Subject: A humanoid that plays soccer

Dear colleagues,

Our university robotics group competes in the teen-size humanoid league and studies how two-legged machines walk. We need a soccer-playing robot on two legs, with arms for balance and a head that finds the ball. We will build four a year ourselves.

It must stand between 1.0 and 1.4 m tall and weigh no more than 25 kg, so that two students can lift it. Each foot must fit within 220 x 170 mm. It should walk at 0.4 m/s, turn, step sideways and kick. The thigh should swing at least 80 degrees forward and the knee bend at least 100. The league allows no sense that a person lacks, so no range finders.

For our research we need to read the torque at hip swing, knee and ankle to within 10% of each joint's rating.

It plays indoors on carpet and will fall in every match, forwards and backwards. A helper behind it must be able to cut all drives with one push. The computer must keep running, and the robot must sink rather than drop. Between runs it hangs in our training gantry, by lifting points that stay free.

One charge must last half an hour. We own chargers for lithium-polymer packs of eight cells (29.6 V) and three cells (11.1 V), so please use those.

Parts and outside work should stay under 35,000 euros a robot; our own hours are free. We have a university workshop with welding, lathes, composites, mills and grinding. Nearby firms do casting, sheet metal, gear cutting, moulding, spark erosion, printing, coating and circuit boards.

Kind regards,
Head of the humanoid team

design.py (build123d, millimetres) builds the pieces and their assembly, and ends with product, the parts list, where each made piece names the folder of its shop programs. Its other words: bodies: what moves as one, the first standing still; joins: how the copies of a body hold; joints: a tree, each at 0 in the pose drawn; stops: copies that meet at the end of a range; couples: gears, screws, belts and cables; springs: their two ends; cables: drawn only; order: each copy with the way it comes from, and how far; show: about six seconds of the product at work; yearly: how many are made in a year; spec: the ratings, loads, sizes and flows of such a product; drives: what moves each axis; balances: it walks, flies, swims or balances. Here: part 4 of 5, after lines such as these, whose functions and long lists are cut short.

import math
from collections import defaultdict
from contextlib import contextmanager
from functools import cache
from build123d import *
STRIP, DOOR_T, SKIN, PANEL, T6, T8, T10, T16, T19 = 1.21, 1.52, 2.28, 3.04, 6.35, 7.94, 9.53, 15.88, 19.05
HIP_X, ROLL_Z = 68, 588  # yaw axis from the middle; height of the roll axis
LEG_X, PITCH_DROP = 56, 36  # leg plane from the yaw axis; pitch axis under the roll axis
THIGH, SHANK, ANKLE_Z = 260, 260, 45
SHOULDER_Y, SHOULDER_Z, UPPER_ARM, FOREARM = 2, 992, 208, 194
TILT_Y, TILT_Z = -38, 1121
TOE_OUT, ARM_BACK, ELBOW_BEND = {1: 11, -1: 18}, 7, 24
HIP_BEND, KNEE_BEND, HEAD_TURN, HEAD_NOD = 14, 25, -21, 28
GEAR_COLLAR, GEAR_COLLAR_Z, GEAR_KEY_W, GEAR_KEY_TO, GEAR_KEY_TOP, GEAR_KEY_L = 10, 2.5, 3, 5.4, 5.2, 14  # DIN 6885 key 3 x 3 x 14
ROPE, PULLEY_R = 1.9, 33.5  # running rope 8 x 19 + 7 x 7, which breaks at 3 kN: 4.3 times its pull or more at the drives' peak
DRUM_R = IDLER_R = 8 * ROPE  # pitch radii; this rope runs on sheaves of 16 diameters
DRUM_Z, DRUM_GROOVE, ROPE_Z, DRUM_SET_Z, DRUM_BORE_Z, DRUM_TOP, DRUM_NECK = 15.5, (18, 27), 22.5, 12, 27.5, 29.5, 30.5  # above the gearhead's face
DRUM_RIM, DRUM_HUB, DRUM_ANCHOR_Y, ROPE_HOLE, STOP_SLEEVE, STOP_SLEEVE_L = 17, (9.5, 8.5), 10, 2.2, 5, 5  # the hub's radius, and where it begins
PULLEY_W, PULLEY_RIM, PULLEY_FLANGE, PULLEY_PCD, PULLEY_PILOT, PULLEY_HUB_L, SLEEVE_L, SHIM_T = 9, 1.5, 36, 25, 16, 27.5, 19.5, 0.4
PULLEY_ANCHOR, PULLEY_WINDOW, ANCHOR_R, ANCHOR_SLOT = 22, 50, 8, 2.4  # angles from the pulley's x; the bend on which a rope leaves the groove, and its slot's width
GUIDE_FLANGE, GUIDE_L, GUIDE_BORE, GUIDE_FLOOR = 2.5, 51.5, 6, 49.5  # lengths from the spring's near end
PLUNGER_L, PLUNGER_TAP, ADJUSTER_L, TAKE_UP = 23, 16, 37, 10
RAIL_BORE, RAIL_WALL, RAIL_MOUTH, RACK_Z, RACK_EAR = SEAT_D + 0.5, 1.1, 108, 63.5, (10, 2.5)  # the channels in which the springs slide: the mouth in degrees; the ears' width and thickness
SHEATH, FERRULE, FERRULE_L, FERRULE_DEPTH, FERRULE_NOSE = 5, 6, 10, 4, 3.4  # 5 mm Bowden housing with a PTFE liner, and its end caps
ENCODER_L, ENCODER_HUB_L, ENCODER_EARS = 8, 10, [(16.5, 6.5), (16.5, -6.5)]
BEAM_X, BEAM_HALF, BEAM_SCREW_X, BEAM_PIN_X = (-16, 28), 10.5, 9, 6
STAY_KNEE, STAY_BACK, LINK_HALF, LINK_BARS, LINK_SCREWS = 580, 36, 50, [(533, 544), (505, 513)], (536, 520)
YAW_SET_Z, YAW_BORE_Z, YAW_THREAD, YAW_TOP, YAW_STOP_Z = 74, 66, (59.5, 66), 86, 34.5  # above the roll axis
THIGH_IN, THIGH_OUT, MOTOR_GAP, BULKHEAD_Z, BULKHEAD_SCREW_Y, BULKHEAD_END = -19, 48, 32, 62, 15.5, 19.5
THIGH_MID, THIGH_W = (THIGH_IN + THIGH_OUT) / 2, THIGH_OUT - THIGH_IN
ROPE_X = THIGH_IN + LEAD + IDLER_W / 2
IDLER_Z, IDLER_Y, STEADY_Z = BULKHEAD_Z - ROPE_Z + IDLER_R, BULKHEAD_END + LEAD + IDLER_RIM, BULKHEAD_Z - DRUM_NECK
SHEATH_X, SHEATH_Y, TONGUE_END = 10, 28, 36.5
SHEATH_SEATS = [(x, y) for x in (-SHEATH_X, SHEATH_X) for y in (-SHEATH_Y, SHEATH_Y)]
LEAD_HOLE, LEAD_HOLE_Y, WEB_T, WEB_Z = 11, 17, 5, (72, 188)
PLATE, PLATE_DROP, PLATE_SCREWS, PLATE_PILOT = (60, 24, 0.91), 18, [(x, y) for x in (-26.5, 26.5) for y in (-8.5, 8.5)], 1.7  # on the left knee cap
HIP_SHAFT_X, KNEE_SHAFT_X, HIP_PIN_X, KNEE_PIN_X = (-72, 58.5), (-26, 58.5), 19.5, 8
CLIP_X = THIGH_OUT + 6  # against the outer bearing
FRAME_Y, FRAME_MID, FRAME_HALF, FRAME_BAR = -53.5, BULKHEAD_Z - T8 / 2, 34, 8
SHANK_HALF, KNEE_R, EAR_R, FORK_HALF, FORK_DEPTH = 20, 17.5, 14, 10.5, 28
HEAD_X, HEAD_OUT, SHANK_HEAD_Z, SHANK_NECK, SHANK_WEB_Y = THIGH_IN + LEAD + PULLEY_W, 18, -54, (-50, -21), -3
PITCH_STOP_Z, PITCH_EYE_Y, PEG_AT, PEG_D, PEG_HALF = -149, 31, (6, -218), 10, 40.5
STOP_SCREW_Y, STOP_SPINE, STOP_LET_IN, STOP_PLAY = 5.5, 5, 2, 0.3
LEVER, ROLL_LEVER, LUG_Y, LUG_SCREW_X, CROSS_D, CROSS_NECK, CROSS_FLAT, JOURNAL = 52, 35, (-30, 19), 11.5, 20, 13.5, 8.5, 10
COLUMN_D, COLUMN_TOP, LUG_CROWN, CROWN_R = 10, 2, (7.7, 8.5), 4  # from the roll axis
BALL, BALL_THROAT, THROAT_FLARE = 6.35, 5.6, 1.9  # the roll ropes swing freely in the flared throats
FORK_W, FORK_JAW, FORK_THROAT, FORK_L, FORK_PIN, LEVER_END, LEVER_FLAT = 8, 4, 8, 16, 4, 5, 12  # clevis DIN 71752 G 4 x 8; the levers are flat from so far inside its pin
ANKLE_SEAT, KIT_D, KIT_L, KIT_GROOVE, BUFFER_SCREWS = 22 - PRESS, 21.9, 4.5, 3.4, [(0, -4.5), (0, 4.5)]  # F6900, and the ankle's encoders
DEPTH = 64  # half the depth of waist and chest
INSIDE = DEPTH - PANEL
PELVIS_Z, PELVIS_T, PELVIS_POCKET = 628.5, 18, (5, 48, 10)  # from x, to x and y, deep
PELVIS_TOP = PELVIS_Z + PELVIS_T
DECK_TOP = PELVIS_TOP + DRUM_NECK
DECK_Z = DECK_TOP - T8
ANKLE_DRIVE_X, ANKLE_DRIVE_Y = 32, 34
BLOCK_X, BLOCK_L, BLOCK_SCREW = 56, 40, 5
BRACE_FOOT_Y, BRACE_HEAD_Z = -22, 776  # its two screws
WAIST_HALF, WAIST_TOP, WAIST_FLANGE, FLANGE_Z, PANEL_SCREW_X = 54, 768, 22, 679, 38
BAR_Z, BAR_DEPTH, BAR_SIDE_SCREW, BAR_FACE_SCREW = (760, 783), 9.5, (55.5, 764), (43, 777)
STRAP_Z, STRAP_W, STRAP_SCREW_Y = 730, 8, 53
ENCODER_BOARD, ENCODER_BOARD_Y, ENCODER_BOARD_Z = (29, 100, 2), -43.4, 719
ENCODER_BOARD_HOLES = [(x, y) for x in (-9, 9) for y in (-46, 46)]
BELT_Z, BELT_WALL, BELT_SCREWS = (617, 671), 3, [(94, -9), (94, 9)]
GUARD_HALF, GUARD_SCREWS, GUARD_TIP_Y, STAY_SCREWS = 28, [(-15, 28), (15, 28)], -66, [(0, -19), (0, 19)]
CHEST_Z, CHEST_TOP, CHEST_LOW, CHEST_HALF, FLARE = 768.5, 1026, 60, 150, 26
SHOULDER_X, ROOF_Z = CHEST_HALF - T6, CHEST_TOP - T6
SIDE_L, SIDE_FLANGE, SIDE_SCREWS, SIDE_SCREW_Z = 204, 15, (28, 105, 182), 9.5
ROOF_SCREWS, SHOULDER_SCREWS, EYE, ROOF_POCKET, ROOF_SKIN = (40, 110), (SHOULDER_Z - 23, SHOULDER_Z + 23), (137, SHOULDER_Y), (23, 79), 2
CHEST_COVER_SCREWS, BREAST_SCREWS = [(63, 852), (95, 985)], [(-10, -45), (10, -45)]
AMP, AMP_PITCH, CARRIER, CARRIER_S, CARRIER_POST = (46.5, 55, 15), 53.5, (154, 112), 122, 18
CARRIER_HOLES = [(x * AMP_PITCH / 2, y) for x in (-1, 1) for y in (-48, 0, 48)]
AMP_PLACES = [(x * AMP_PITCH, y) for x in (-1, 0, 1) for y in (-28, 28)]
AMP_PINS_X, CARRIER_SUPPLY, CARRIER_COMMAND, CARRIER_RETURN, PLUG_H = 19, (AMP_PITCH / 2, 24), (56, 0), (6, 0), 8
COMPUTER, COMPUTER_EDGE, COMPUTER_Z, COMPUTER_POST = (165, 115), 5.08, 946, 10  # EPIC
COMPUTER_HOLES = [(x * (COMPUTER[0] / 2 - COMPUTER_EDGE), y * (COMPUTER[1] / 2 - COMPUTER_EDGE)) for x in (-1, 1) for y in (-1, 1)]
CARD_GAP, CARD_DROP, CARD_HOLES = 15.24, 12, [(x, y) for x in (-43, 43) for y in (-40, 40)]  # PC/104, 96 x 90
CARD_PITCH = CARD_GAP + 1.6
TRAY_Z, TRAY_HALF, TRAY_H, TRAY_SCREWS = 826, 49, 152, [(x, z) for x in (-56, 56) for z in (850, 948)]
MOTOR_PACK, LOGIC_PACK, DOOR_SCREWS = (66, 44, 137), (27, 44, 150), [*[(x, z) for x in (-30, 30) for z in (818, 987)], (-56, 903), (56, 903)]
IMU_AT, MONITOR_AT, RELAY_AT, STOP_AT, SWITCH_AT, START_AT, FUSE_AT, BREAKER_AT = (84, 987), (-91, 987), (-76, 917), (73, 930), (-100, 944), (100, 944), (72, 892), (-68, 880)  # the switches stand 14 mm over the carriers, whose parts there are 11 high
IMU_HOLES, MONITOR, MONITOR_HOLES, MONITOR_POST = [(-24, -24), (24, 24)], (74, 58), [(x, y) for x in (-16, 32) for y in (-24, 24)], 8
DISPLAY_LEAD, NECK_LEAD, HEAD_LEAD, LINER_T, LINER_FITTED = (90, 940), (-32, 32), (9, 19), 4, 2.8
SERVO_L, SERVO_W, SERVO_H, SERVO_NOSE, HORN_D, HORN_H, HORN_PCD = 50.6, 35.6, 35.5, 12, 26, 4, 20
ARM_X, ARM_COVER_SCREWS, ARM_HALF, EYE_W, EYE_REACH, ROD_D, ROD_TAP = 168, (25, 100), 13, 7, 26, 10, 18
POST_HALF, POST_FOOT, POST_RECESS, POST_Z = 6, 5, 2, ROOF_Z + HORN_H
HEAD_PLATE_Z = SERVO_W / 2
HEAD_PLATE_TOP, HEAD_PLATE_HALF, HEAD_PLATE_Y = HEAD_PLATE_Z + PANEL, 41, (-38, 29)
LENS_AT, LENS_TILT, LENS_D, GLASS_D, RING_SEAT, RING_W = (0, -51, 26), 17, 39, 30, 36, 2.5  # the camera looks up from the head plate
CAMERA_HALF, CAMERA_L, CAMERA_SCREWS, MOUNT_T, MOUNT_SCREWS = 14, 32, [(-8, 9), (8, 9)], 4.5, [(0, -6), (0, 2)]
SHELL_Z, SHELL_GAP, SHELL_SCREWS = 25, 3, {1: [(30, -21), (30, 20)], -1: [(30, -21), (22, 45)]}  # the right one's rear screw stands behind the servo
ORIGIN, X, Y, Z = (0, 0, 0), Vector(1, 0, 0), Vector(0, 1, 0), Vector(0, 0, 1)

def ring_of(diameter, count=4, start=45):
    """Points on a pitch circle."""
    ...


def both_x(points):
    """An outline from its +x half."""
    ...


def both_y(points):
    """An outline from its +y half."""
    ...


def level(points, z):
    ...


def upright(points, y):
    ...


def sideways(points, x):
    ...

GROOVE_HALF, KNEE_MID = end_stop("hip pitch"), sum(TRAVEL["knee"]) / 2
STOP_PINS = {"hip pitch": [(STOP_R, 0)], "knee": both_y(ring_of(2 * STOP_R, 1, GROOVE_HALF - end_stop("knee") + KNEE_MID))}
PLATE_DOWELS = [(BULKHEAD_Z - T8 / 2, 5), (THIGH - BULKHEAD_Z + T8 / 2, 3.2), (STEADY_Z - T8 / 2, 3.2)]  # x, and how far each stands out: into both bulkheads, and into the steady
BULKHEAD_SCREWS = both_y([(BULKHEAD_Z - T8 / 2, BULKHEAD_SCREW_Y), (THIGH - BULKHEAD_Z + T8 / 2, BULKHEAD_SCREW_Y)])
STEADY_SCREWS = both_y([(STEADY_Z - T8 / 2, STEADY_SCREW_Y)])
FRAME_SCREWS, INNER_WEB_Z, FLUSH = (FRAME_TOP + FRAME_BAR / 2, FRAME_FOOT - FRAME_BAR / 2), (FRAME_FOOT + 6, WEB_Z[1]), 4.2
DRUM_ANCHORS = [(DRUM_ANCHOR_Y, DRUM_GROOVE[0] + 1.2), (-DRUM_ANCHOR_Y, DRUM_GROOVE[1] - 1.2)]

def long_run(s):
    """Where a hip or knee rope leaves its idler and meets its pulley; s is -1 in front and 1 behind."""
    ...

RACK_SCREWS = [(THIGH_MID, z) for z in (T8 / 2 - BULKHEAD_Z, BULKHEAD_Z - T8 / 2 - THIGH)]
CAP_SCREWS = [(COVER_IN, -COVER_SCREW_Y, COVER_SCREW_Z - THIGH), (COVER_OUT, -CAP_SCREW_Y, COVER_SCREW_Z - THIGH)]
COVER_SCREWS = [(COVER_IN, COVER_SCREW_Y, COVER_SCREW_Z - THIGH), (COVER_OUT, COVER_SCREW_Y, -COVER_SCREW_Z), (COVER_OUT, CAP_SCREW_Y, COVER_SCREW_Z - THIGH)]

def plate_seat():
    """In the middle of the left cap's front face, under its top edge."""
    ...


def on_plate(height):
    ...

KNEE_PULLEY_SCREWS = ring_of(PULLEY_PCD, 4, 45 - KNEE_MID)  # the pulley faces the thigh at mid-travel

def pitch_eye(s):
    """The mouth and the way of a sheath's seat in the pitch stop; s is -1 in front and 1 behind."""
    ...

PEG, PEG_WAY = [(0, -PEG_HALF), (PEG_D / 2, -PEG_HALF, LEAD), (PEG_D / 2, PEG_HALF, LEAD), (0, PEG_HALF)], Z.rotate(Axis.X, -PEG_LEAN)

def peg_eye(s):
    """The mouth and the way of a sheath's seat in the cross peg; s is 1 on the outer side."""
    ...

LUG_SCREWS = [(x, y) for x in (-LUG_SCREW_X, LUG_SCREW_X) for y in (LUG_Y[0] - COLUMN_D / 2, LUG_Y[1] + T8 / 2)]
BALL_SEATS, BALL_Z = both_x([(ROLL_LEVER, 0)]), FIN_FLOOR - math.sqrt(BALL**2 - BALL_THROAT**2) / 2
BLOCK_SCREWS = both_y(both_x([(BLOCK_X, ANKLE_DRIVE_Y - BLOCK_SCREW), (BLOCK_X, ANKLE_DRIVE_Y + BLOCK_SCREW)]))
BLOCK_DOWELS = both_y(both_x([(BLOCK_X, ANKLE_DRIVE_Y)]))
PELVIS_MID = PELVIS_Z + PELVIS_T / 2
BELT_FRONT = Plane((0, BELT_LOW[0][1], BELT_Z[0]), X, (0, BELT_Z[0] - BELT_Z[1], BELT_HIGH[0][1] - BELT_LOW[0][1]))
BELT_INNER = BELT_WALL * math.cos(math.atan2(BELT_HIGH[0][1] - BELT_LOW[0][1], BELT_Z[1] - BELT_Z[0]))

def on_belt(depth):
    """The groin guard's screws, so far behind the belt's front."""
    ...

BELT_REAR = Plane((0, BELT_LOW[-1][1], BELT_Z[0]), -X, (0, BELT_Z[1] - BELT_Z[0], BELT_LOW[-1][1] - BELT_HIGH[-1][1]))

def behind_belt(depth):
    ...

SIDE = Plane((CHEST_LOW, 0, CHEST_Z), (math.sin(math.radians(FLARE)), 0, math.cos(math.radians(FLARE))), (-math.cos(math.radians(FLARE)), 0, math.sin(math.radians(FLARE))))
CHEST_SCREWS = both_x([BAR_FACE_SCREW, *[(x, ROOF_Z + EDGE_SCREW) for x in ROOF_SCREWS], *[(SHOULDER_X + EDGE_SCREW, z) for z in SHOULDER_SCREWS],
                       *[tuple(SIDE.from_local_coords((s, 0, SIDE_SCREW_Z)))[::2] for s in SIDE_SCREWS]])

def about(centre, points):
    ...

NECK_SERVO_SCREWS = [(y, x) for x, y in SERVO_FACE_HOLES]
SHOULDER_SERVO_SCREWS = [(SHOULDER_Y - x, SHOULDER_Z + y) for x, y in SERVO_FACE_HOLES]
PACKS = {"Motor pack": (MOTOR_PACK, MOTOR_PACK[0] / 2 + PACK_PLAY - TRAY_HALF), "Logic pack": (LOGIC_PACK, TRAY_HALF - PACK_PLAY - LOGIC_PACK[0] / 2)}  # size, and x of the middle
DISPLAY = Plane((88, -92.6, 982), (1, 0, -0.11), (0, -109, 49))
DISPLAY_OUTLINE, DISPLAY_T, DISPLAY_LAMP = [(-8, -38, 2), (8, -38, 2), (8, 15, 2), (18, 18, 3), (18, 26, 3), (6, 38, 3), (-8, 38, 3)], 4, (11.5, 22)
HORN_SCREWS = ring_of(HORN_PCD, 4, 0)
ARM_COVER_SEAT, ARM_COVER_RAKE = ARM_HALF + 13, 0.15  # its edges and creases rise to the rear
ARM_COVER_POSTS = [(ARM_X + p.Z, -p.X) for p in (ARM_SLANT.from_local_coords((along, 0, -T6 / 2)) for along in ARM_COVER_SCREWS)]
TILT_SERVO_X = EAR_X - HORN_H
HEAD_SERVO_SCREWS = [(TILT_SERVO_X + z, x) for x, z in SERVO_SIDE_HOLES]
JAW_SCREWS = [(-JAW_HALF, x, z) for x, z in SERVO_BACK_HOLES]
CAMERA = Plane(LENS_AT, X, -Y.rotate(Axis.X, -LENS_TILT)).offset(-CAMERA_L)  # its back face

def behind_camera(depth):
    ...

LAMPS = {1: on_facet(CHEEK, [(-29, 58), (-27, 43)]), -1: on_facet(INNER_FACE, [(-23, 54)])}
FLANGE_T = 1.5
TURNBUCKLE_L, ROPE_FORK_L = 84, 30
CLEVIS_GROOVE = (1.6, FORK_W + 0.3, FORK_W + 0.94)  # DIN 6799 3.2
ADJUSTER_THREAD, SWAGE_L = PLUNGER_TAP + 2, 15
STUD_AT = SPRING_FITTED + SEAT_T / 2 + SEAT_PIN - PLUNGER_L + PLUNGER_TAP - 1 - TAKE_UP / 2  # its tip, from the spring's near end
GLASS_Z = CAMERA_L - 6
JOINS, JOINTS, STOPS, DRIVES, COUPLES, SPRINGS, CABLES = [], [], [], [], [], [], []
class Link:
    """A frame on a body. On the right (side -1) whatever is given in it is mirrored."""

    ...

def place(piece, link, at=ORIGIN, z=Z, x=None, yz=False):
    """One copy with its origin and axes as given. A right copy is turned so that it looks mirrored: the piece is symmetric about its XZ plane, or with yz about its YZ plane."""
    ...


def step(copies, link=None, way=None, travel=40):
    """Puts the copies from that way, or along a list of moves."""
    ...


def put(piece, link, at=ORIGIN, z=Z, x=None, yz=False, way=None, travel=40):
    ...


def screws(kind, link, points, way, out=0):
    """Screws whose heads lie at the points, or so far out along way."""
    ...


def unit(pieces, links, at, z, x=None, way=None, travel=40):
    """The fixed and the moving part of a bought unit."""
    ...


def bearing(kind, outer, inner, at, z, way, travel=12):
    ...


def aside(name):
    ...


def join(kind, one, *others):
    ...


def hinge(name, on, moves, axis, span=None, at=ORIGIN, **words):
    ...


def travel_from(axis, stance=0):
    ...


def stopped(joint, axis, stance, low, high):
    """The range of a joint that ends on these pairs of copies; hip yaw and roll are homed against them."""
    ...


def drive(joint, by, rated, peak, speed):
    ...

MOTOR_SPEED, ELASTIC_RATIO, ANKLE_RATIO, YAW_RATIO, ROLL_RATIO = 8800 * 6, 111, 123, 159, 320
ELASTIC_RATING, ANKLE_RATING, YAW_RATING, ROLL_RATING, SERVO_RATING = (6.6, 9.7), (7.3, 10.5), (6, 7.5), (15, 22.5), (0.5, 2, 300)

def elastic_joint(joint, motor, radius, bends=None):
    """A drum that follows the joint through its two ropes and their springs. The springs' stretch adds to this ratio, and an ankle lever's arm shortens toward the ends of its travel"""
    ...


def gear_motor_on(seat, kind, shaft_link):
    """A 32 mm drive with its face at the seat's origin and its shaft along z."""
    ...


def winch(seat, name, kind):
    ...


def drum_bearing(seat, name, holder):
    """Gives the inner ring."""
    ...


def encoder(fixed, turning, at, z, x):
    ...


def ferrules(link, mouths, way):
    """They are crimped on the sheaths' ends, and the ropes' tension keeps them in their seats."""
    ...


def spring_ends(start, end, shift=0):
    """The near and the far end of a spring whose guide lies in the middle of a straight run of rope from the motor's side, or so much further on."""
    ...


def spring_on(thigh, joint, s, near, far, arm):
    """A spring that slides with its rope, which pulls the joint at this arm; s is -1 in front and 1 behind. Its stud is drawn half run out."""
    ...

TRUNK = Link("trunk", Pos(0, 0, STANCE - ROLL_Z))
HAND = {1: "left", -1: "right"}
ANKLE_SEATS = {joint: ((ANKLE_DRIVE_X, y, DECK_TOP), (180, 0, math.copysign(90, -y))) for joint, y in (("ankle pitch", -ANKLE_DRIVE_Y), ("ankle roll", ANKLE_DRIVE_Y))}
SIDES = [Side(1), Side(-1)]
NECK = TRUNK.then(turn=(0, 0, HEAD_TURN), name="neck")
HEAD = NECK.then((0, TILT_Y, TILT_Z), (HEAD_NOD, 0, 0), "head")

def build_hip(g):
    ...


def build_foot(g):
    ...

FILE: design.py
def build_lower_leg(g):
    shank, cross, foot, ankle = g.shank, g.cross, g.foot, g.shank.then((0, 0, -SHANK))
    on_axis, lugs, kit = foot.then((0, 0, ANKLE_Z)), [], ["Ankle encoder", "Ankle encoder hub"]
    for piece, y, way in zip(("Front lug", "Rear lug"), LUG_Y, (-Y, Y)):
        with aside(f"{g.hand} {piece.lower()}") as group:
            lug = put(piece, on_axis, (0, y, 0), way, Z.cross(way), yz=True)
            join("press", lug, put("Lug bush", on_axis, (0, y, 0), way, way=-way, travel=10))
        lugs.append((group, way))
    sole = build_foot(g)
    with aside(f"{g.hand} lower leg") as group:
        g.shank_copy = put(f"{g.Hand} shank", shank, x=X, yz=True)
        pitch_rings = []
        for s in (1, -1):
            outer, inner = bearing("F6900", ankle, cross, (s * (FORK_HALF - FLANGE_T), 0, 0), X * s, [(-6 * s, 0, 0), (0, 0, -30)])
            join("press", g.shank_copy, outer)
            pitch_rings.append(inner)
        centre = put("Ankle cross", cross, x=X, yz=True, way=-Z, travel=30)
        step([place("Ankle shim", cross, X * s * CROSS_FLAT, X * s) for s in (1, -1)], cross, -Z, 30)
        pin = put("Dowel 10x35", cross, (SHANK_HALF - 35, 0, 0), X, way=-X, travel=45)
        join("press", pin, centre, *pitch_rings)
        join("glue", g.shank_copy, put("Ankle cap", ankle, (KIT_L - SHANK_HALF, 0, 0), -X, travel=8))
        for group_of_lug, way in lugs:
            step([group_of_lug], cross, way, 35)
        for seat, shaft, link, at, way in ((g.shank_copy, pin, ankle, (SHANK_HALF - KIT_L, 0, 0), X), (lug, centre, on_axis, (0, LUG_Y[1] + T8, 0), Y)):
            body, hub = unit(kit, [link, link.then(name=cross.name)], at, way, travel=35)
            join("glue", seat, body)
            join("clamp", shaft, hub)
        step([sole], foot, -Z, 40)
        for s in (1, -1):
            step([place("Cap screw M4x35", foot, p) for p in level(LUG_SCREWS, ANKLE_Z + COLUMN_TOP) if s * p[1] > 0], foot, [(0, 0, 45), (0, 40 * s, 0)])
        for piece, link, s in (("Turnbuckle", g.link, 1), ("Rope fork", g.fork, -1)):
            put(piece, link, x=X, yz=True, way=Y * s, travel=20)
            clevis_pin = put("Clevis pin", link, X * (-FORK_W / 2), X, way=-X, travel=14)
            join("snap", clevis_pin, put("E-clip", link, X * (CLEVIS_GROOVE[1] - FORK_W / 2), X, Z, way=-Z, travel=6))
        put("Pitch stop", shank, (0, 0, PITCH_STOP_Z), Z, X, way=-X, travel=30)
        screws("Button screw M4x14", shank, sideways(both_x([(STOP_SCREW_Y, PITCH_STOP_Z)]), -SHANK_HALF - STOP_SPINE), -X)
        join("press", g.shank_copy, put("Roll stop", shank, (0, *PEG_AT), X, PEG_WAY, travel=65))
        ferrules(shank, [peg_eye(s)[0] for s in (1, -1)], PEG_WAY)
        for mouth, way in map(pitch_eye, (1, -1)):
            ferrules(shank, [mouth + Z * PITCH_STOP_Z], way)
        g.pulleys = {"knee": put("Pulley", shank, (HEAD_X, 0, 0), -X, -Z.rotate(Axis.X, -KNEE_MID), travel=15)}
        screws("Cap screw M4x12", shank, sideways(KNEE_PULLEY_SCREWS, HEAD_X - PULLEY_W + 4.4), -X)
    roll = f"{g.hand} ankle roll"
    hinge(f"{g.hand} ankle pitch", shank, cross, -X, travel_from("ankle pitch", KNEE_BEND - HIP_BEND))
    hinge(roll, cross, on_axis, Y, stopped(roll, "ankle roll", 0, *[[g.buffer, g.shank_copy]] * 2))
    for link, ratio in ((g.link, -0.82), (g.fork, -1.05)):  # each swings freely and its taut rope keeps it in line, at no fixed ratio
        hinge(link.name, cross, link, -X)
        COUPLES.append({"follows": link.name, "drive": f"{g.hand} ankle pitch", "ratio": ratio, "cable": True})
    return group


def build_leg(g):
    thigh, pitch, shank = g.thigh, g.pitch, g.shank
    hip_end, knee_end = thigh.then(name=pitch.name), thigh.then((0, 0, -THIGH), name=shank.name)
    drives, plates, on_shaft, hubs, sides, pins = [], [], defaultdict(list), {}, {}, {}
    for joint, half, near, far in (("knee", thigh, hip_end, knee_end), ("hip pitch", g.turned_thigh, knee_end, hip_end)):
        seat, name = half.then((THIGH_MID - MOTOR_GAP / 2, 0, -BULKHEAD_Z)), f"{g.hand} {joint} drum"
        with aside(f"{g.hand} {joint} steady") as steady:
            ring = drum_bearing(seat, name, put("Drum steady", seat, (0, 0, DRUM_NECK), Z, X))
        with aside(f"{g.hand} {joint} drive") as group:
            put("Bulkhead", half, (THIGH_MID, 0, -BULKHEAD_Z), Z, X)
            step([place("Long grommet", half, p, Z) for p in level(both_y([(THIGH_MID, LEAD_HOLE_Y)]), -BULKHEAD_Z)], half, Z, 12)
            ferrules(half, level(about((THIGH_MID, 0), SHEATH_SEATS), T8 - BULKHEAD_Z), Z)
            g.motors[joint] = winch(seat, name, "Elastic drive")
            step([steady], seat, Z, 12)
            join("glue", g.motors[joint][2], ring)
        drives.append(group)
        with aside(f"{g.hand} {joint} plate") as group:
            plate = sides[joint] = put(f"{g.Hand} inner plate" if joint == "knee" else "Thigh plate", half, (THIGH_IN - T8, 0, 0), X, -Z)
            join("press", plate, *step([place("Dowel 3x10", half, (THIGH_IN + out, 0, -along), -X) for along, out in PLATE_DOWELS], half, X, 10))
            for z, end in ((0, near), (-THIGH, far)):
                outer, inner = bearing("6901", half, half.then(name=end.name), (THIGH_IN - 6, 0, z), X, X)
                join("press", plate, outer)
                on_shaft[end.name].append(inner)
            hubs[near.name] = encoder(half, half.then(name=near.name), (THIGH_IN, 0, 0), X, -Z)
            idlers = both_x([(IDLER_Y, -IDLER_Z)])
            step([place("Idler", half, p, X) for p in sideways(idlers, ROPE_X)], half, X, 12)
            screws("Button screw M6x16", half, sideways(idlers, 2 * ROPE_X - THIGH_IN), X)
        plates.append((group, half))
    lower = build_lower_leg(g)
    pulley_x = 2 * THIGH_MID - HEAD_X
    with aside(f"{g.hand} hip pulley") as pulley:
        hub = put("Pulley hub", pitch, (pulley_x, 0, 0), X, Y, yz=True)
        g.pulleys["hip pitch"] = put("Pulley", pitch, (pulley_x, 0, 0), X, Z, travel=10)
        screws("Cap screw M4x12", pitch, sideways(ring_of(PULLEY_PCD), pulley_x + PULLEY_W - 4.4), X)
    shafts = {}
    for link, piece, x in ((pitch, "Hip shaft", Y), (shank, "Knee shaft", Z)):
        with aside(f"{g.hand} {piece.lower()}") as group:
            shafts[piece] = group, put(piece, link, ORIGIN, X, x)
            join("snap", shafts[piece][1], put("Circlip", link, (CLIP_X, 0, 0), X, travel=8))
    (hip_group, g.hip_shaft), (knee_group, knee_shaft) = shafts.values()
    with aside(f"{g.hand} leg") as leg:
        step([drives[0]])
        step([drives[1]], thigh, -Z, 150)
        for (group, half), sunk, kinds in zip(plates, (FLUSH, 0), (("Cap screw M4x12", "Cap screw M4x10"), ("Cap screw M4x16", "Cap screw M4x14"))):
            step([group], half, -X, 30)
            for kind, points in zip(kinds, (BULKHEAD_SCREWS, STEADY_SCREWS)):
                screws(kind, half, [(THIGH_IN - T8 + sunk, y, -along) for along, y in points if sunk or (along, y) != BULKHEAD_SCREWS[2]], -X)  # the strap's screw comes later
        step([pulley], thigh, Z, 60)
        put("Sleeve", pitch, (THIGH_IN + ENCODER_HUB_L, 0, 0), X, way=Z, travel=30)
        put("Shim", pitch, (THIGH_IN + ENCODER_HUB_L + SLEEVE_L, 0, 0), X, way=Z, travel=30)
        step([hip_group], pitch, X, 135)
        join("glue", g.hip_shaft, *on_shaft[pitch.name])
        join("clamp", g.hip_shaft, hubs[pitch.name])
        join("press", put("Coiled pin 4x20", pitch, (HIP_PIN_X, 0, -10), travel=25), g.hip_shaft, hub)
        put("Hip spacer", pitch, (BEAM_X[1] - LEG_X, 0, 0), X, way=-X, travel=50)
        step([lower], thigh, -Z, 60)
        put("Sleeve", shank, (HEAD_OUT, 0, 0), X, way=-Y, travel=30)
        put("Shim", shank, (HEAD_OUT + SLEEVE_L, 0, 0), X, way=-Y, travel=30)
        step([knee_group], shank, X, 90)
        join("glue", knee_shaft, *on_shaft[shank.name])
        join("clamp", knee_shaft, hubs[shank.name])
        join("press", put("Coiled pin 4x30", shank, (KNEE_PIN_X, -15, 0), Y, travel=36), knee_shaft, g.shank_copy)
        for joint, half in g.halves.items():
            pins[joint] = step([place("Hard dowel 6x14", half, (THIGH_IN - T8, y, along - THIGH), X) for along, y in STOP_PINS[joint]], half, -X, 16)
            join("press", sides[joint], *pins[joint])
        rig_thigh(g)
        put("Thigh front", thigh, (0, 0, -FRAME_MID), Z * thigh.side, X, way=-Y, travel=50)
        screws("Button screw M3x8", thigh, [(THIGH_IN - T8 / 2, FRAME_Y - SKIN, -along) for along in FRAME_SCREWS], -Y)
        screws("Button screw M4x20", thigh, [(THIGH_OUT + T8 + SKIN, -BULKHEAD_SCREW_Y, -FRAME_MID)], X)
    step([leg], pitch, X, 50)
    join("press", put("Coiled pin 4x20", g.cradle, (BEAM_PIN_X, 0, -PITCH_DROP - 10), way=-Z, travel=25), g.hip_shaft, g.beam)
    hip, knee = f"{g.hand} hip pitch", f"{g.hand} knee"
    hinge(hip, pitch, thigh, -X, stopped(hip, "hip pitch", HIP_BEND, None, [g.pulleys["hip pitch"], *pins["hip pitch"]]))
    hinge(knee, thigh, shank, X, stopped(knee, "knee", KNEE_BEND, *[[g.pulleys["knee"], pin] for pin in pins["knee"][::-1]]))


def thigh_spring(joint, s):
    """It lies in the middle of its run when its joint is at mid-travel; at the hip's stop it is 2.5 mm clear of the pulley, and 7 of the idler."""
    to_middle = sum(travel_from(joint, KNEE_BEND if joint == "knee" else HIP_BEND)) / 2
    return spring_ends(*long_run(s), s * math.radians(to_middle) * (PULLEY_R if joint == "knee" else -PULLEY_R))


def ankle_spring(x, y):
    """Its stud needs room above it."""
    return spring_ends(*[(THIGH_MID + x, y, z) for z in (-BULKHEAD_Z, BULKHEAD_Z - THIGH)], TAKE_UP / 2)


def rig_thigh(g):
    """A rack before the thigh and one behind it, each with a spring for the hip, the knee and both axes of the ankle."""
    for s in (1, -1):
        runs = {"knee": (g.thigh, *thigh_spring("knee", s), -s * PULLEY_R), "hip pitch": (g.turned_thigh, *thigh_spring("hip pitch", s), s * PULLEY_R),
                "ankle pitch": (g.thigh, *ankle_spring(SHEATH_X, s * SHEATH_Y), s * LEVER), "ankle roll": (g.thigh, *ankle_spring(-SHEATH_X, s * SHEATH_Y), -s * ROLL_LEVER)}
        with aside(f"{g.hand} {'rear' if s > 0 else 'front'} rack") as rack:
            put("Spring rack " + "AB"[s == g.thigh.side], g.thigh, x=X)
            for joint, (half, *run) in runs.items():
                g.springs[joint, s] = spring_on(half, f"{g.hand} {joint}", s, *run)
        step([rack], g.thigh, Y * s, 45)
        screws("Button screw M3x8", g.thigh, upright(RACK_SCREWS, s * (TONGUE_END + RACK_EAR[1])), Y * s)

def build_waist():
    rings = [drum_bearing(g.trunk.then(*seat), f"{g.hand} {joint} drum", "Pelvis-1") for g in SIDES for joint, seat in ANKLE_SEATS.items()]
    with aside("drive deck") as deck:
        put("Drive deck", TRUNK, (0, 0, DECK_Z), x=X)
        put("Waist brace", TRUNK, (-T6 / 2, 0, 0), X, Y, way=Z, travel=10)
        screws("Cap screw M4x16", TRUNK, [(0, BRACE_FOOT_Y, DECK_Z)], -Z)
        for g in SIDES:
            seat = g.trunk.then((HIP_X, 0, DECK_TOP), (180, 0, 0))
            g.yaw_units = gear_motor_on(seat, "Yaw drive", g.yoke.then((0, 0, DECK_TOP - ROLL_Z), (180, 0, 0)))
            for joint, seat in ANKLE_SEATS.items():
                g.motors[joint] = winch(g.trunk.then(*seat), f"{g.hand} {joint} drum", "Ankle drive")
                join("glue", g.motors[joint][2], rings.pop(0))
    join("press", "Pelvis-1", *step([place("Dowel 3x36", TRUNK, p) for p in level(BLOCK_DOWELS, DECK_TOP - 36)], TRUNK, Z, 10))
    step([place("Sheath block", g.trunk, (BLOCK_X, y, PELVIS_TOP), Z, X) for g in SIDES for y in (-ANKLE_DRIVE_Y, ANKLE_DRIVE_Y)], TRUNK, Z, 32)
    step([deck], TRUNK, Z, 40)
    screws("Cap screw M4x40", TRUNK, level(BLOCK_SCREWS, DECK_TOP), Z)
    for g in SIDES:
        screws("Set screw M4x4", g.yoke, [(GEAR_KEY_TOP + 4, 0, YAW_SET_Z)], X)
        ferrules(g.trunk, [(BLOCK_X + T8 / 2, y + r, DECK_TOP - ROPE_Z) for y in (-ANKLE_DRIVE_Y, ANKLE_DRIVE_Y) for r in (-DRUM_R, DRUM_R)], X)
        drive(f"{g.hand} hip yaw", g.yaw_units, *YAW_RATING, MOTOR_SPEED / YAW_RATIO)
        for joint in ("hip pitch", "knee"):
            elastic_joint(f"{g.hand} {joint}", g.motors[joint], PULLEY_R)
    board = [(x, ENCODER_BOARD_Z + y) for x, y in ENCODER_BOARD_HOLES]
    with aside("encoder board") as group:
        put("Waist bar", TRUNK, x=X)
        put("Encoder board", TRUNK, (0, ENCODER_BOARD_Y - ENCODER_BOARD[2], ENCODER_BOARD_Z), Y, -X, travel=10)
        screws("Cap screw M3x8", TRUNK, upright([p for p in board if p[1] > ENCODER_BOARD_Z], ENCODER_BOARD_Y), Y)
    step([group], TRUNK, -Y, 30)
    screws("Cap screw M3x8", TRUNK, upright([p for p in board if p[1] < ENCODER_BOARD_Z], ENCODER_BOARD_Y - ENCODER_BOARD[2]), -Y)
    for face in (TRUNK, TRUNK.then(turn=(0, 0, 180))):
        put("Waist panel", face, (0, -DEPTH, 0), Y, -X, way=-Y, travel=40)
        screws("Button screw M4x10", face, upright(both_x([(PANEL_SCREW_X, PELVIS_MID)]), -DEPTH), -Y)
        if face is not TRUNK:
            put("Waist bar", face, x=X, travel=20)
            screws("Cap screw M4x20", face, [(0, 4.5 - INSIDE, BRACE_HEAD_Z)], -Y)
        for s in (1, -1):
            screws("Button screw M3x8", face, [(s * WAIST_HALF, -BAR_SIDE_SCREW[0], BAR_SIDE_SCREW[1])], X * s)
    for g in SIDES:
        put("Motor strap", g.trunk, (0, 0, STRAP_Z), Z, X, way=X, travel=40)
        screws("Button screw M3x5", g.trunk, level(both_y([(WAIST_HALF + STRIP, STRAP_SCREW_Y)]), STRAP_Z), X)


def build_belt():
    with aside("belt") as belt:
        put("Belt", TRUNK, x=X)
        put("Groin guard", TRUNK, x=X, way=-Y, travel=50)
        screws("Tapping screw 2.9x9.5", TRUNK, on_belt(BELT_INNER), -BELT_FRONT.z_dir)
    step([belt], TRUNK, -Y, 200)
    screws("Button screw M4x14", TRUNK, level(both_x(BELT_SCREWS), PELVIS_TOP + 4), Z)
    put("Belt back", TRUNK, x=X, way=Y, travel=30)
    screws("Tapping screw 2.9x9.5", TRUNK, behind_belt(0), BELT_REAR.z_dir)


def standoffs(length, link, sheet, points, way):
    """Self-clinching, flush with the sheet's far face."""
    join("press", sheet, *step([place(f"Standoff M3x{length}", link, p, way) for p in points], link, -way, length + 4))


LEAD_FUSES = [(RELAY_AT[0] + x, INSIDE - 29, RELAY_AT[1] - 6.6) for x in (-7, 7)]  # on both power terminals of the relay


def build_chest():
    with aside("chest front") as front:
        plate = put("Chest front", TRUNK, (0, -INSIDE, 0), -Y, X)
        put("Grommet", TRUNK, upright([DISPLAY_LEAD], -INSIDE)[0], -Y, travel=8)
        standoffs(COMPUTER_POST, TRUNK, plate, upright(about((0, COMPUTER_Z), COMPUTER_HOLES), -DEPTH), Y)
    step([front], TRUNK, -Y, 20)
    for g in SIDES:
        trunk, inward = g.trunk, SIDE.z_dir
        with aside(f"{g.hand} amplifiers") as amplifiers:
            carrier = put("Amplifier carrier", trunk, SIDE.from_local_coords((CARRIER_S, 0, CARRIER_POST)), inward, SIDE.x_dir)
            modules = step([place("Amplifier", trunk, SIDE.from_local_coords((CARRIER_S + x, y, CARRIER_POST - AMP[2])), inward, SIDE.x_dir) for x, y in AMP_PLACES], trunk, -inward, 10)
            join("solder", carrier, *modules)  # while they lie on a flat plate, so that their bases are in one plane
        with aside(f"{g.hand} chest side") as group:
            side = put("Chest side", trunk, SIDE.origin, inward, SIDE.x_dir)
            for s in (1, -1):
                nuts = [SIDE.from_local_coords((along, s * (INSIDE - SKIN), SIDE_SCREW_Z)) for along in SIDE_SCREWS]
                join("press", side, *step([place("Clinch nut", trunk, p, -Y * s) for p in nuts], trunk, -Y * s, 6))
            posts = about((CARRIER_S, 0), CARRIER_HOLES)
            standoffs(CARRIER_POST, trunk, side, [SIDE.from_local_coords(p) for p in level(posts, 0)], inward)
            join("glue", side, *step([place("Gap pad", trunk, SIDE.from_local_coords((CARRIER_S + x, y, SKIN)), inward, SIDE.x_dir) for x, y in AMP_PLACES], trunk, inward, 20))
            step([amplifiers], trunk, inward, 25)
            screws("Cap screw M3x8", trunk, [SIDE.from_local_coords(p) for p in level(posts, CARRIER_POST + 1.6)], inward)
        step([group], trunk, X, 70)
        with aside(f"{g.hand} shoulder") as group:
            put("Shoulder plate", trunk, (SHOULDER_X, 0, SHOULDER_Z), X, Y)
            g.servo = step([place("Servo", trunk, (SHOULDER_X, SHOULDER_Y, SHOULDER_Z), X, -Y), place("Servo horn", g.arm, (SHOULDER_X, 0, 0), X, Y)], trunk, -X, 15)
            screws("Cap screw M2.5x10", trunk, sideways(SHOULDER_SERVO_SCREWS, CHEST_HALF), X)
        step([group], trunk, X, 50)
    with aside("chest top") as top:
        put("Chest top", TRUNK, (0, 0, ROOF_Z), x=X)
        put("Short grommet", TRUNK, (*NECK_LEAD, CHEST_TOP - ROOF_SKIN), travel=8)
        pan = step([place("Servo", TRUNK, (0, 0, ROOF_Z), Z, Y), place("Servo horn", NECK, (0, 0, ROOF_Z), Z, X)], TRUNK, -Z, 15)
        screws("Cap screw M2.5x10", TRUNK, level(NECK_SERVO_SCREWS, CHEST_TOP), Z)
        step([place("Rope eye", TRUNK, p, Z, Y) for p in level(both_x([EYE]), CHEST_TOP)], TRUNK, Z, 12)
        put("Breastbone", TRUNK, x=X, travel=110)
        screws("Tapping screw 2.9x13", TRUNK, level(BREAST_SCREWS, ROOF_Z), -Z)
    step([top], TRUNK, Z, 50)
    screws("Sunk screw M3x8", TRUNK, upright(CHEST_SCREWS, -DEPTH), -Y)
    build_head()
    for g in SIDES:
        put(f"{g.Hand} chest cover", g.trunk, x=X, yz=True, way=[(0, 0, 23), (130, 0, 0)])
        screws("Tapping screw 2.9x9.5", g.trunk, upright(CHEST_COVER_SCREWS, -INSIDE), Y)
    display = put("Display", TRUNK, DISPLAY.origin, DISPLAY.z_dir, DISPLAY.x_dir, travel=10)
    join("glue", "Left chest cover-1", display)
    join("glue", display, put("Green lamp", TRUNK, DISPLAY.from_local_coords((*DISPLAY_LAMP, 0)), DISPLAY.z_dir, travel=8))
    board_y = COMPUTER_POST - DEPTH
    put("Computer", TRUNK, (0, board_y, COMPUTER_Z), Y, -X, way=[(0, 12, 0), (0, 0, -21), (0, 130, 0)])
    screws("Cap screw M3x8", TRUNK, upright(about((0, COMPUTER_Z), COMPUTER_HOLES), board_y + 1.6), Y)
    for k, card in enumerate(("FPGA card", "FPGA card", "Supply card")):
        put(card, TRUNK, (0, board_y + (k + 1) * CARD_PITCH, COMPUTER_Z - CARD_DROP), Y, -X, travel=130)
    screws("Cap screw M3x40", TRUNK, upright(about((0, COMPUTER_Z - CARD_DROP), CARD_HOLES), board_y + 1.6 + 3 * CARD_PITCH), Y)
    with aside("chest back") as back:
        plate = put("Chest back", TRUNK, (0, DEPTH, 0), -Y, X)
        standoffs(MONITOR_POST, TRUNK, plate, upright(about(MONITOR_AT, MONITOR_HOLES), DEPTH), -Y)
        put("Battery monitor", TRUNK, upright([MONITOR_AT], DEPTH - MONITOR_POST)[0], -Y, X, travel=10)
        screws("Cap screw M3x6", TRUNK, upright(about(MONITOR_AT, MONITOR_HOLES), DEPTH - MONITOR_POST - 1.6), -Y)
        put("Inertial unit", TRUNK, upright([IMU_AT], INSIDE)[0], -Y, X, travel=10)
        screws("Cap screw M3x25", TRUNK, upright(about(IMU_AT, IMU_HOLES), INSIDE - 22), -Y)
        relay = put("Relay", TRUNK, upright([RELAY_AT], INSIDE)[0], -Y, X, travel=10)
        join("solder", relay, *step([place("Lead fuse", TRUNK, p) for p in LEAD_FUSES], TRUNK, -Y, 10))
        screws("Cap screw M3x6", TRUNK, [(RELAY_AT[0], INSIDE - 3, RELAY_AT[1] + 20)], -Y)
        for piece, nut, places in (("Stop button", "Panel nut M16", [STOP_AT]), ("Main switch", "Panel nut M16", [SWITCH_AT]), ("Start button", "Panel nut M16", [START_AT]), ("Fuse holder", "Panel nut M12", [FUSE_AT])):
            step([place(piece, TRUNK, p, Y) for p in upright(places, DEPTH)], TRUNK, Y, 40)
            step([place(nut, TRUNK, p, -Y) for p in upright(places, INSIDE)], TRUNK, -Y, 40)
        put("Motor breaker", TRUNK, upright([BREAKER_AT], INSIDE)[0], Y, X, way=-Y, travel=20)
        put("Panel nut M12", TRUNK, upright([BREAKER_AT], DEPTH)[0], Y, travel=16)
        put("Battery tray", TRUNK, (0, INSIDE, 0), -Y, X, travel=50)
        screws("Tapping screw 2.9x9.5", TRUNK, upright(TRAY_SCREWS, DEPTH), Y)
    step([back], TRUNK, Y, 70)
    screws("Sunk screw M3x8", TRUNK, upright(CHEST_SCREWS, DEPTH), Y)
    for piece, (size, x) in PACKS.items():
        at = (x, DEPTH - LINER_FITTED, TRAY_Z + size[2] / 2)
        with aside(piece.lower()) as group:
            join("glue", put(piece, TRUNK, at, -Y, X), put(piece + " strap", TRUNK, at, -Y, X, way=-Z, travel=125))
        step([group], TRUNK, Y, 55)
    with aside("battery door") as door:
        join("glue", put("Battery door", TRUNK, (0, DEPTH + DOOR_T, 0), -Y, X), put("Door liner", TRUNK, (0, DEPTH, 0), -Y, X, travel=5))
    step([door], TRUNK, Y, 10)
    screws("Button screw M3x5", TRUNK, upright(DOOR_SCREWS, DEPTH + DOOR_T), Y)
    hinge("neck pan", TRUNK, NECK, Z, travel_from("neck pan", HEAD_TURN), (0, 0, ROOF_Z))
    drive("neck pan", pan, *SERVO_RATING)


def build_arm(g):
    arm, forearm = g.arm, g.forearm
    with aside(f"{g.hand} forearm") as rod:
        put("Forearm", forearm, (EYE_W / 2, 0, EYE_REACH - FOREARM))
        for z, way in ((-EYE_REACH, Z), (EYE_REACH - FOREARM, -Z)):
            put("Hex nut", forearm, (EYE_W / 2, 0, z), way, Y, travel=8)
        put("Eye bolt", forearm, ORIGIN, X, -Z, way=Z, travel=20)
        put("Eye bolt", forearm, (0, 0, -FOREARM), X, Z, way=-Z, travel=20)
        put("Knob", forearm, (EYE_W, 0, -FOREARM), X, travel=10)
        screws("Button screw M6x16", forearm, [(0, 0, -FOREARM)], -X)
    with aside(f"{g.hand} arm") as group:
        put("Upper arm", arm, (ARM_X, 0, 0), X, -Z)
        step([rod], arm, X, 20)
        put("Knob", forearm, (EYE_W, 0, 0), X, travel=10)
        screws("Button screw M6x25", forearm, [(-T6, 0, 0)], -X)
    put("Arm hub", arm, (SHOULDER_X + HORN_H, 0, 0), X, Y, travel=10)
    step([group], arm, X, 40)
    screws("Cap screw M2.5x30", arm, sideways(HORN_SCREWS, ARM_X + T6), X)
    put(f"{g.Hand} arm cover", arm, x=X, yz=True, way=X, travel=60)
    screws("Cap screw M3x20", arm, upright(ARM_COVER_POSTS, ARM_COVER_SEAT), Y)
    hinge(f"{g.hand} shoulder", g.trunk, arm, -X, travel_from("shoulder", -ARM_BACK), (SHOULDER_X, 0, 0))
    drive(f"{g.hand} shoulder", g.servo, *SERVO_RATING)


def build_head():
    axis = NECK.then((0, TILT_Y, TILT_Z))
    with aside("camera") as eye:
        camera = put("Wide-angle camera", HEAD, CAMERA.origin, CAMERA.z_dir, X)
        for piece, along in (("Lens", GLASS_Z), ("Lens ring", CAMERA_L - RING_W)):
            join("glue", camera, put(piece, HEAD, CAMERA.offset(along).origin, CAMERA.z_dir, travel=10))
        put("Camera mount", HEAD, x=X, way=-CAMERA.z_dir, travel=10)
        screws("Cap screw M2.5x8", HEAD, behind_camera(3.5), -CAMERA.z_dir)
    with aside("head") as head:
        put("Head plate", HEAD, (0, 0, HEAD_PLATE_Z), x=X)
        put("Grommet", HEAD, (*HEAD_LEAD, HEAD_PLATE_Z), travel=8)
        tilt = step([place("Servo", HEAD, (TILT_SERVO_X, 0, 0), X, Y), place("Servo horn", axis, (TILT_SERVO_X, 0, 0), X, Y)], HEAD, -Z, 10)
        screws("Sunk screw M2.5x8", HEAD, level(HEAD_SERVO_SCREWS, HEAD_PLATE_TOP), Z)
        step([eye], HEAD, Z, 25)
        screws("Cap screw M2.5x8", HEAD, level(MOUNT_SCREWS, HEAD_PLATE_TOP + MOUNT_T), Z)
        for s, kind in ((1, "White lamp"), (-1, "Green lamp")):
            half, (lamps, way) = Link(HEAD.name, HEAD.frame, s), LAMPS[s]
            with aside(f"{HAND[s]} head shell") as group:
                shell = put(f"{HAND[s].capitalize()} head shell", half, x=X, yz=True)
                join("glue", shell, *step([place(kind, half, p, way) for p in lamps], half, way, 8))
            step([group], half, X, 60)
            screws("Tapping screw 2.9x9.5", half, level(SHELL_SCREWS[s], HEAD_PLATE_Z), -Z)
    put("Neck post", NECK, x=X, travel=40)
    screws("Cap screw M2.5x8", NECK, level(HORN_SCREWS[::2], POST_Z + POST_FOOT), Z)
    step([head], HEAD, [(-4, 0, 0), (0, 0, 60)])
    screws("Cap screw M2.5x6", axis, sideways(HORN_SCREWS, POST_HALF - 1), X)
    put("Jaw", HEAD, x=X, way=[(0, 0, -8), (0, -100, 0)])
    screws("Sunk screw M2.5x8", HEAD, JAW_SCREWS, -X)
    hinge("neck tilt", NECK, HEAD, X, travel_from("neck tilt", HEAD_NOD), after={"neck pan": -HEAD_TURN})
    drive("neck tilt", tilt, *SERVO_RATING)


put("Pelvis", TRUNK, (0, 0, PELVIS_Z), x=X)
put("Crotch stay", TRUNK, (-T6 / 2, 0, 0), X, Y, way=-Z, travel=10)
screws("Cap screw M3x25", TRUNK, level(STAY_SCREWS, PELVIS_TOP), Z)
for side in SIDES:
    build_hip(side)
put("Cross link", TRUNK, (0, STAY_BACK, 0), Y, -X, travel=10)
screws("Button screw M3x8", TRUNK, [(0, STAY_BACK + PANEL, z) for z in LINK_SCREWS], Y)
for side in SIDES:
    build_leg(side)
build_waist()
build_chest()
build_belt()
for side in SIDES:
    for piece, points in (("thigh cover", COVER_SCREWS), ("knee cap", CAP_SCREWS)):
        put(f"{side.Hand} {piece}", side.thigh, x=X, yz=True, way=-Y, travel=150)
        screws("Sunk screw M3x20", side.thigh, points[:1], -X)
        screws("Sunk screw M3x14", side.thigh, points[1:], X)
    build_arm(side)
put("Knee plate", SIDES[0].thigh, plate_seat().origin, plate_seat().z_dir, X, travel=10)
screws("Tapping screw 2.2x6.5", SIDES[0].thigh, on_plate(PLATE[2]), plate_seat().z_dir)


# ---------------------------------------------------------------- ropes, sheaths and leads


def course(runs):
    """Links, places and directions along the runs. Each run is a link and its points; a point with six numbers gives its own direction."""
    stations = [(link, p) for link, *points in runs for p in points]
    spots = [Vector(link.point(p[:3])) for link, p in stations]
    chords = [(b - a).normalized() for a, b in zip(spots, spots[1:])]
    ways = [Vector(link.way(p[3:])) if p[3:] else (a + b).normalized() for (link, p), a, b in zip(stations, [chords[0], *chords], [*chords, chords[-1]])]
    return [link for link, _ in stations], spots, ways


def loom(leads, *runs):
    """Leads (diameter, finish, and where each lies in the loom) side by side."""
    links, spots, ways = course(runs)
    across = [Plane(ORIGIN, z_dir=ways[0]).x_dir]
    for way in ways[1:]:
        across.append((across[-1] - way * across[-1].dot(way)).normalized())
    for d, finish, u, v in leads:
        through = [[link.name, [round(c, 2) for c in at + side * u + way.cross(side) * v], [round(c, 4) for c in way]] for link, at, way, side in zip(links, spots, ways, across)]
        CABLES.append({"d": d, "finish": finish, "through": through})


def cable(d, finish, *runs):
    loom([(d, finish, 0, 0)], *runs)


def backwards(runs):
    return [(link, *[(*p[:3], *[-c for c in p[3:]]) for p in reversed(points)]) for link, *points in reversed(runs)]


UPWARD, DOWNWARD, FORWARD, BACKWARD, OUTWARD, INWARD = map(tuple, (Z, -Z, -Y, Y, X, -X))


# Every rope is two lengths, one to each end of its spring, and keeps about a turn on its drum; the sleeves at its anchors aren't drawn


def rope(from_motor, link, near, far, to_joint):
    """The motor's length ends in the spring's stud, and the joint's starts in the sleeve in its guide."""
    along = (far - near).normalized()
    at = lambda *places: (link, *[(*(near + along * place), *along) for place in places])
    cable(ROPE, "steel", *from_motor, at(STUD_AT - ADJUSTER_L, STUD_AT - ADJUSTER_L + SWAGE_L))
    cable(ROPE, "steel", at(GUIDE_FLOOR - STOP_SLEEVE_L, GUIDE_L), *to_joint)


def wound(drum, sense, leaves):
    """A rope from its anchor round the drum, anticlockwise for sense 1, up to the angle at which it leaves."""
    lower = sense == drum.side
    (y, z), start = DRUM_ANCHORS[not lower], sense * round(180 - math.degrees(math.asin(DRUM_ANCHOR_Y / DRUM_R)))
    turn = (sense * (leaves - start)) % 360 + 360
    points = [(0, drum.side * y, z, *INWARD)]
    for k in range(45, turn, 45):
        cos, sin = math.cos(t := math.radians(start + sense * k)), math.sin(t)
        points.append((DRUM_R * cos, DRUM_R * sin, z + (1 if lower else -1) * (ROPE + 0.05) * k / 360, -sense * sin, sense * cos, 0))
    return drum, *points


def thigh_ropes(g):
    """From the drum over an idler to the spring, and on round the pulley to its anchor."""
    for joint, wheel, turned_by in (("knee", g.shank, KNEE_BEND - KNEE_MID), ("hip pitch", g.pitch, -HIP_BEND)):
        half, top = g.halves[joint], ROPE_Z - BULKHEAD_Z
        rim = half.then(name=wheel.name)
        for s in (1, -1):
            idler, pulley = long_run(s)
            along, coil = tuple(Vector(pulley) - Vector(idler)), wound(g.motors[joint][0], -s, 180)
            turns = [math.radians(turned_by - s * (PULLEY_ANCHOR - back)) for back in (60, 30, 0)]
            wrap = [(HEAD_X - PULLEY_W / 2 - s * half.side, PULLEY_R * math.sin(t), -THIGH - PULLEY_R * math.cos(t), 0, -s * math.cos(t), -s * math.sin(t)) for t in turns]
            over_idler = (half, (THIGH_MID - MOTOR_GAP / 2 - DRUM_R, 0, coil[-1][2] - BULKHEAD_Z, 0, s, 0), (ROPE_X, s * IDLER_Y, top, 0, s, 0), (*idler, *along))
            rope([coil, over_idler], *g.springs[joint, s], [(half, (*pulley, *along)), (rim, *wrap)])


def bend_of(runs, steps=16):
    """The radians that a sheath turns, summed along its curve."""
    _, spots, ways = course(runs)
    spans = [Bezier(a, a + u * (b - a).length / 3, b - v * (b - a).length / 3, b) for a, u, b, v in zip(spots, ways, spots[1:], ways[1:])]
    return sum(math.radians((span % (k / steps)).get_angle(span % ((k + 1) / steps))) for span in spans for k in range(steps))


# For the front and the rear rope of each ankle axis: the places and directions of its sheaths on trunk, thigh (at the hip), thigh (at the knee) and shank. Their bows are their slack.
# Between its ferrules each is as long as its longest way, in bends of 25 mm round all that it passes, over the knee's travel and all turns of the hip together, and 3 mm more.
# Over the knee that is 224 and 191 (pitch) and 294 and 264 (roll); over the hip 237, 246, 246 and 226, which are drawn up to 9 longer on one leg
LANES = {
    "ankle pitch": [([(98, -32, 641, 3, 6, -5), (96, 6, 613, 1, 16, -7), (123, 32, 591, 14, 0, -8)], (26, -17, -3, -1, -7, -15), (40, -41, -272, 1, 2, -15), [(25, -31, -41, -7, 6, -13), (2, -17, -95, -2, -3, -14)]),
                    ([(89, -24, 644, 10, -3, -13), (109, -16, 604, 14, 10, -12), (141, 11, 597, 12, 14, -2)], (32, 40, 2, -4, 3, -17), (35, 21, -278, 3, -1, -16), [(16, 17, -89, -6, 4, -13)])],
    "ankle roll": [([(98, 39, 654, 7, 14, -3), (104, 72, 612, 0, -1, -16), (107, 52, 582, 3, -15, -8)], (-8, -13, 1, 0, -9, -14), (13, -46, -267, 4, 1, -15), [(23, -18, -48, 1, 8, -13), (23, 4, -151, 0, 1, -16)]),
                   ([(97, 64, 640, 6, 10, -11), (109, 94, 601, 4, 9, -13), (119, 100, 564, 3, -6, -14)], (11, 51, -9, -3, -11, -12), (8, 33, -264, 1, 3, -17), [(11, 15, -67, 1, -4, -15), (8, 23, -149, -7, 3, -16)])]}


def sheath_ends(g, joint, k):
    """The mouth and the way of the last seat, and the rope beyond it; a pitch rope is drawn on through its fork to the lever that it pulls"""
    if joint == "ankle pitch":
        mouth, way = pitch_eye(2 * k - 1)
        link, length = (g.link, TURNBUCKLE_L) if k else (g.fork, ROPE_FORK_L)
        return mouth + Z * PITCH_STOP_Z, way, [(link, (0, 0, length, *DOWNWARD)), (g.cross, (0, (2 * k - 1) * LEVER, JOURNAL / 2))]
    return *peg_eye(1 - 2 * k), [(g.foot, *[((1 - 2 * k) * ROLL_LEVER, 0, BALL_Z + z, *DOWNWARD) for z in (BALL / 2, -BALL / 2)])]


def ankle_ropes(g):
    """From the drums in the waist to the springs, and from these to the ankle, in sheaths past hip and knee."""
    z, out = DECK_TOP - ROPE_Z, FERRULE_L - FERRULE_DEPTH
    for (joint, both), radius in zip(LANES.items(), (LEVER, ROLL_LEVER)):
        bends = []
        for k, (past_hip, hip_bow, knee_bow, down_shank) in enumerate(both):
            (x, seat_y), y = SHEATH_SEATS[k + 2 * (joint == "ankle pitch")], ANKLE_SEATS[joint][0][1] + (2 * k - 1) * DRUM_R
            mouth, way, end = sheath_ends(g, joint, k)
            x += THIGH_MID
            upper = [(g.trunk, (BLOCK_X + T8 / 2 + out, y, z, *OUTWARD), *past_hip), (g.thigh, hip_bow, (x, seat_y, T8 + out - BULKHEAD_Z, *DOWNWARD))]
            lower = [(g.thigh, (x, seat_y, BULKHEAD_Z - THIGH - T8 - out, *DOWNWARD), knee_bow), (g.shank, *down_shank, (*(mouth + way * out), *-way))]
            for sheath in (upper, lower):
                cable(SHEATH, "#77787a plastic", *sheath)
            coil = wound(g.motors[joint][0], 2 * k - 1, 180 * (k == (joint == "ankle pitch")))
            to_block = (g.trunk, (ANKLE_DRIVE_X, y, DECK_TOP - coil[-1][2], *OUTWARD), (BLOCK_X - T8 / 2, y, z, *OUTWARD))
            rope([coil, to_block, *upper], *g.springs[joint, 2 * k - 1], [*lower, (g.shank, (*(mouth - way * T10), *-way)), *end])
            bends.append((bend_of(upper), bend_of(lower)))
        elastic_joint(f"{g.hand} {joint}", g.motors[joint], radius, bends)


RED, BLACK, YELLOW, GREEN, AMBER, CYAN, WHITE = (f"{colour} rubber" for colour in ("#b3261e", "black", "#d9b52b", "#2f8f55", "#d9772b", "#2a9fb5", "#d8d8d8"))
SIGNAL = 2.6  # screened leads of up to five cores


def motor_loom(plus, minus):
    return [(1.8, plus, 0.95, 1.1), (1.8, minus, -0.95, 1.1), (2.2, BLACK, 0, -0.75)]


def pair(d, plus=RED, minus=BLACK):
    return [(d, plus, 0.55 * d, 0), (d, minus, -0.55 * d, 0)]


def nudged(runs, dx, dy):
    return [(link, *[(p[0] + dx, p[1] + dy, *p[2:]) for p in points]) for link, *points in runs]

def from_carrier(plug, lane=None):
    """Out of a plug on the left carrier; with a lane, on down the slope at that y."""
    x, y = plug
    at = lambda along, across, height: tuple(SIDE.from_local_coords((CARRIER_S + along, across, CARRIER_POST + height)))
    out = [(*at(x, y, PLUG_H), *SIDE.z_dir)]
    return out if lane is None else [*out, at(x - 9, (y + lane) / 2, 19 + x / 12), *[at(-66, lane, 22 + x / 12)] * (x > -AMP_PITCH)]
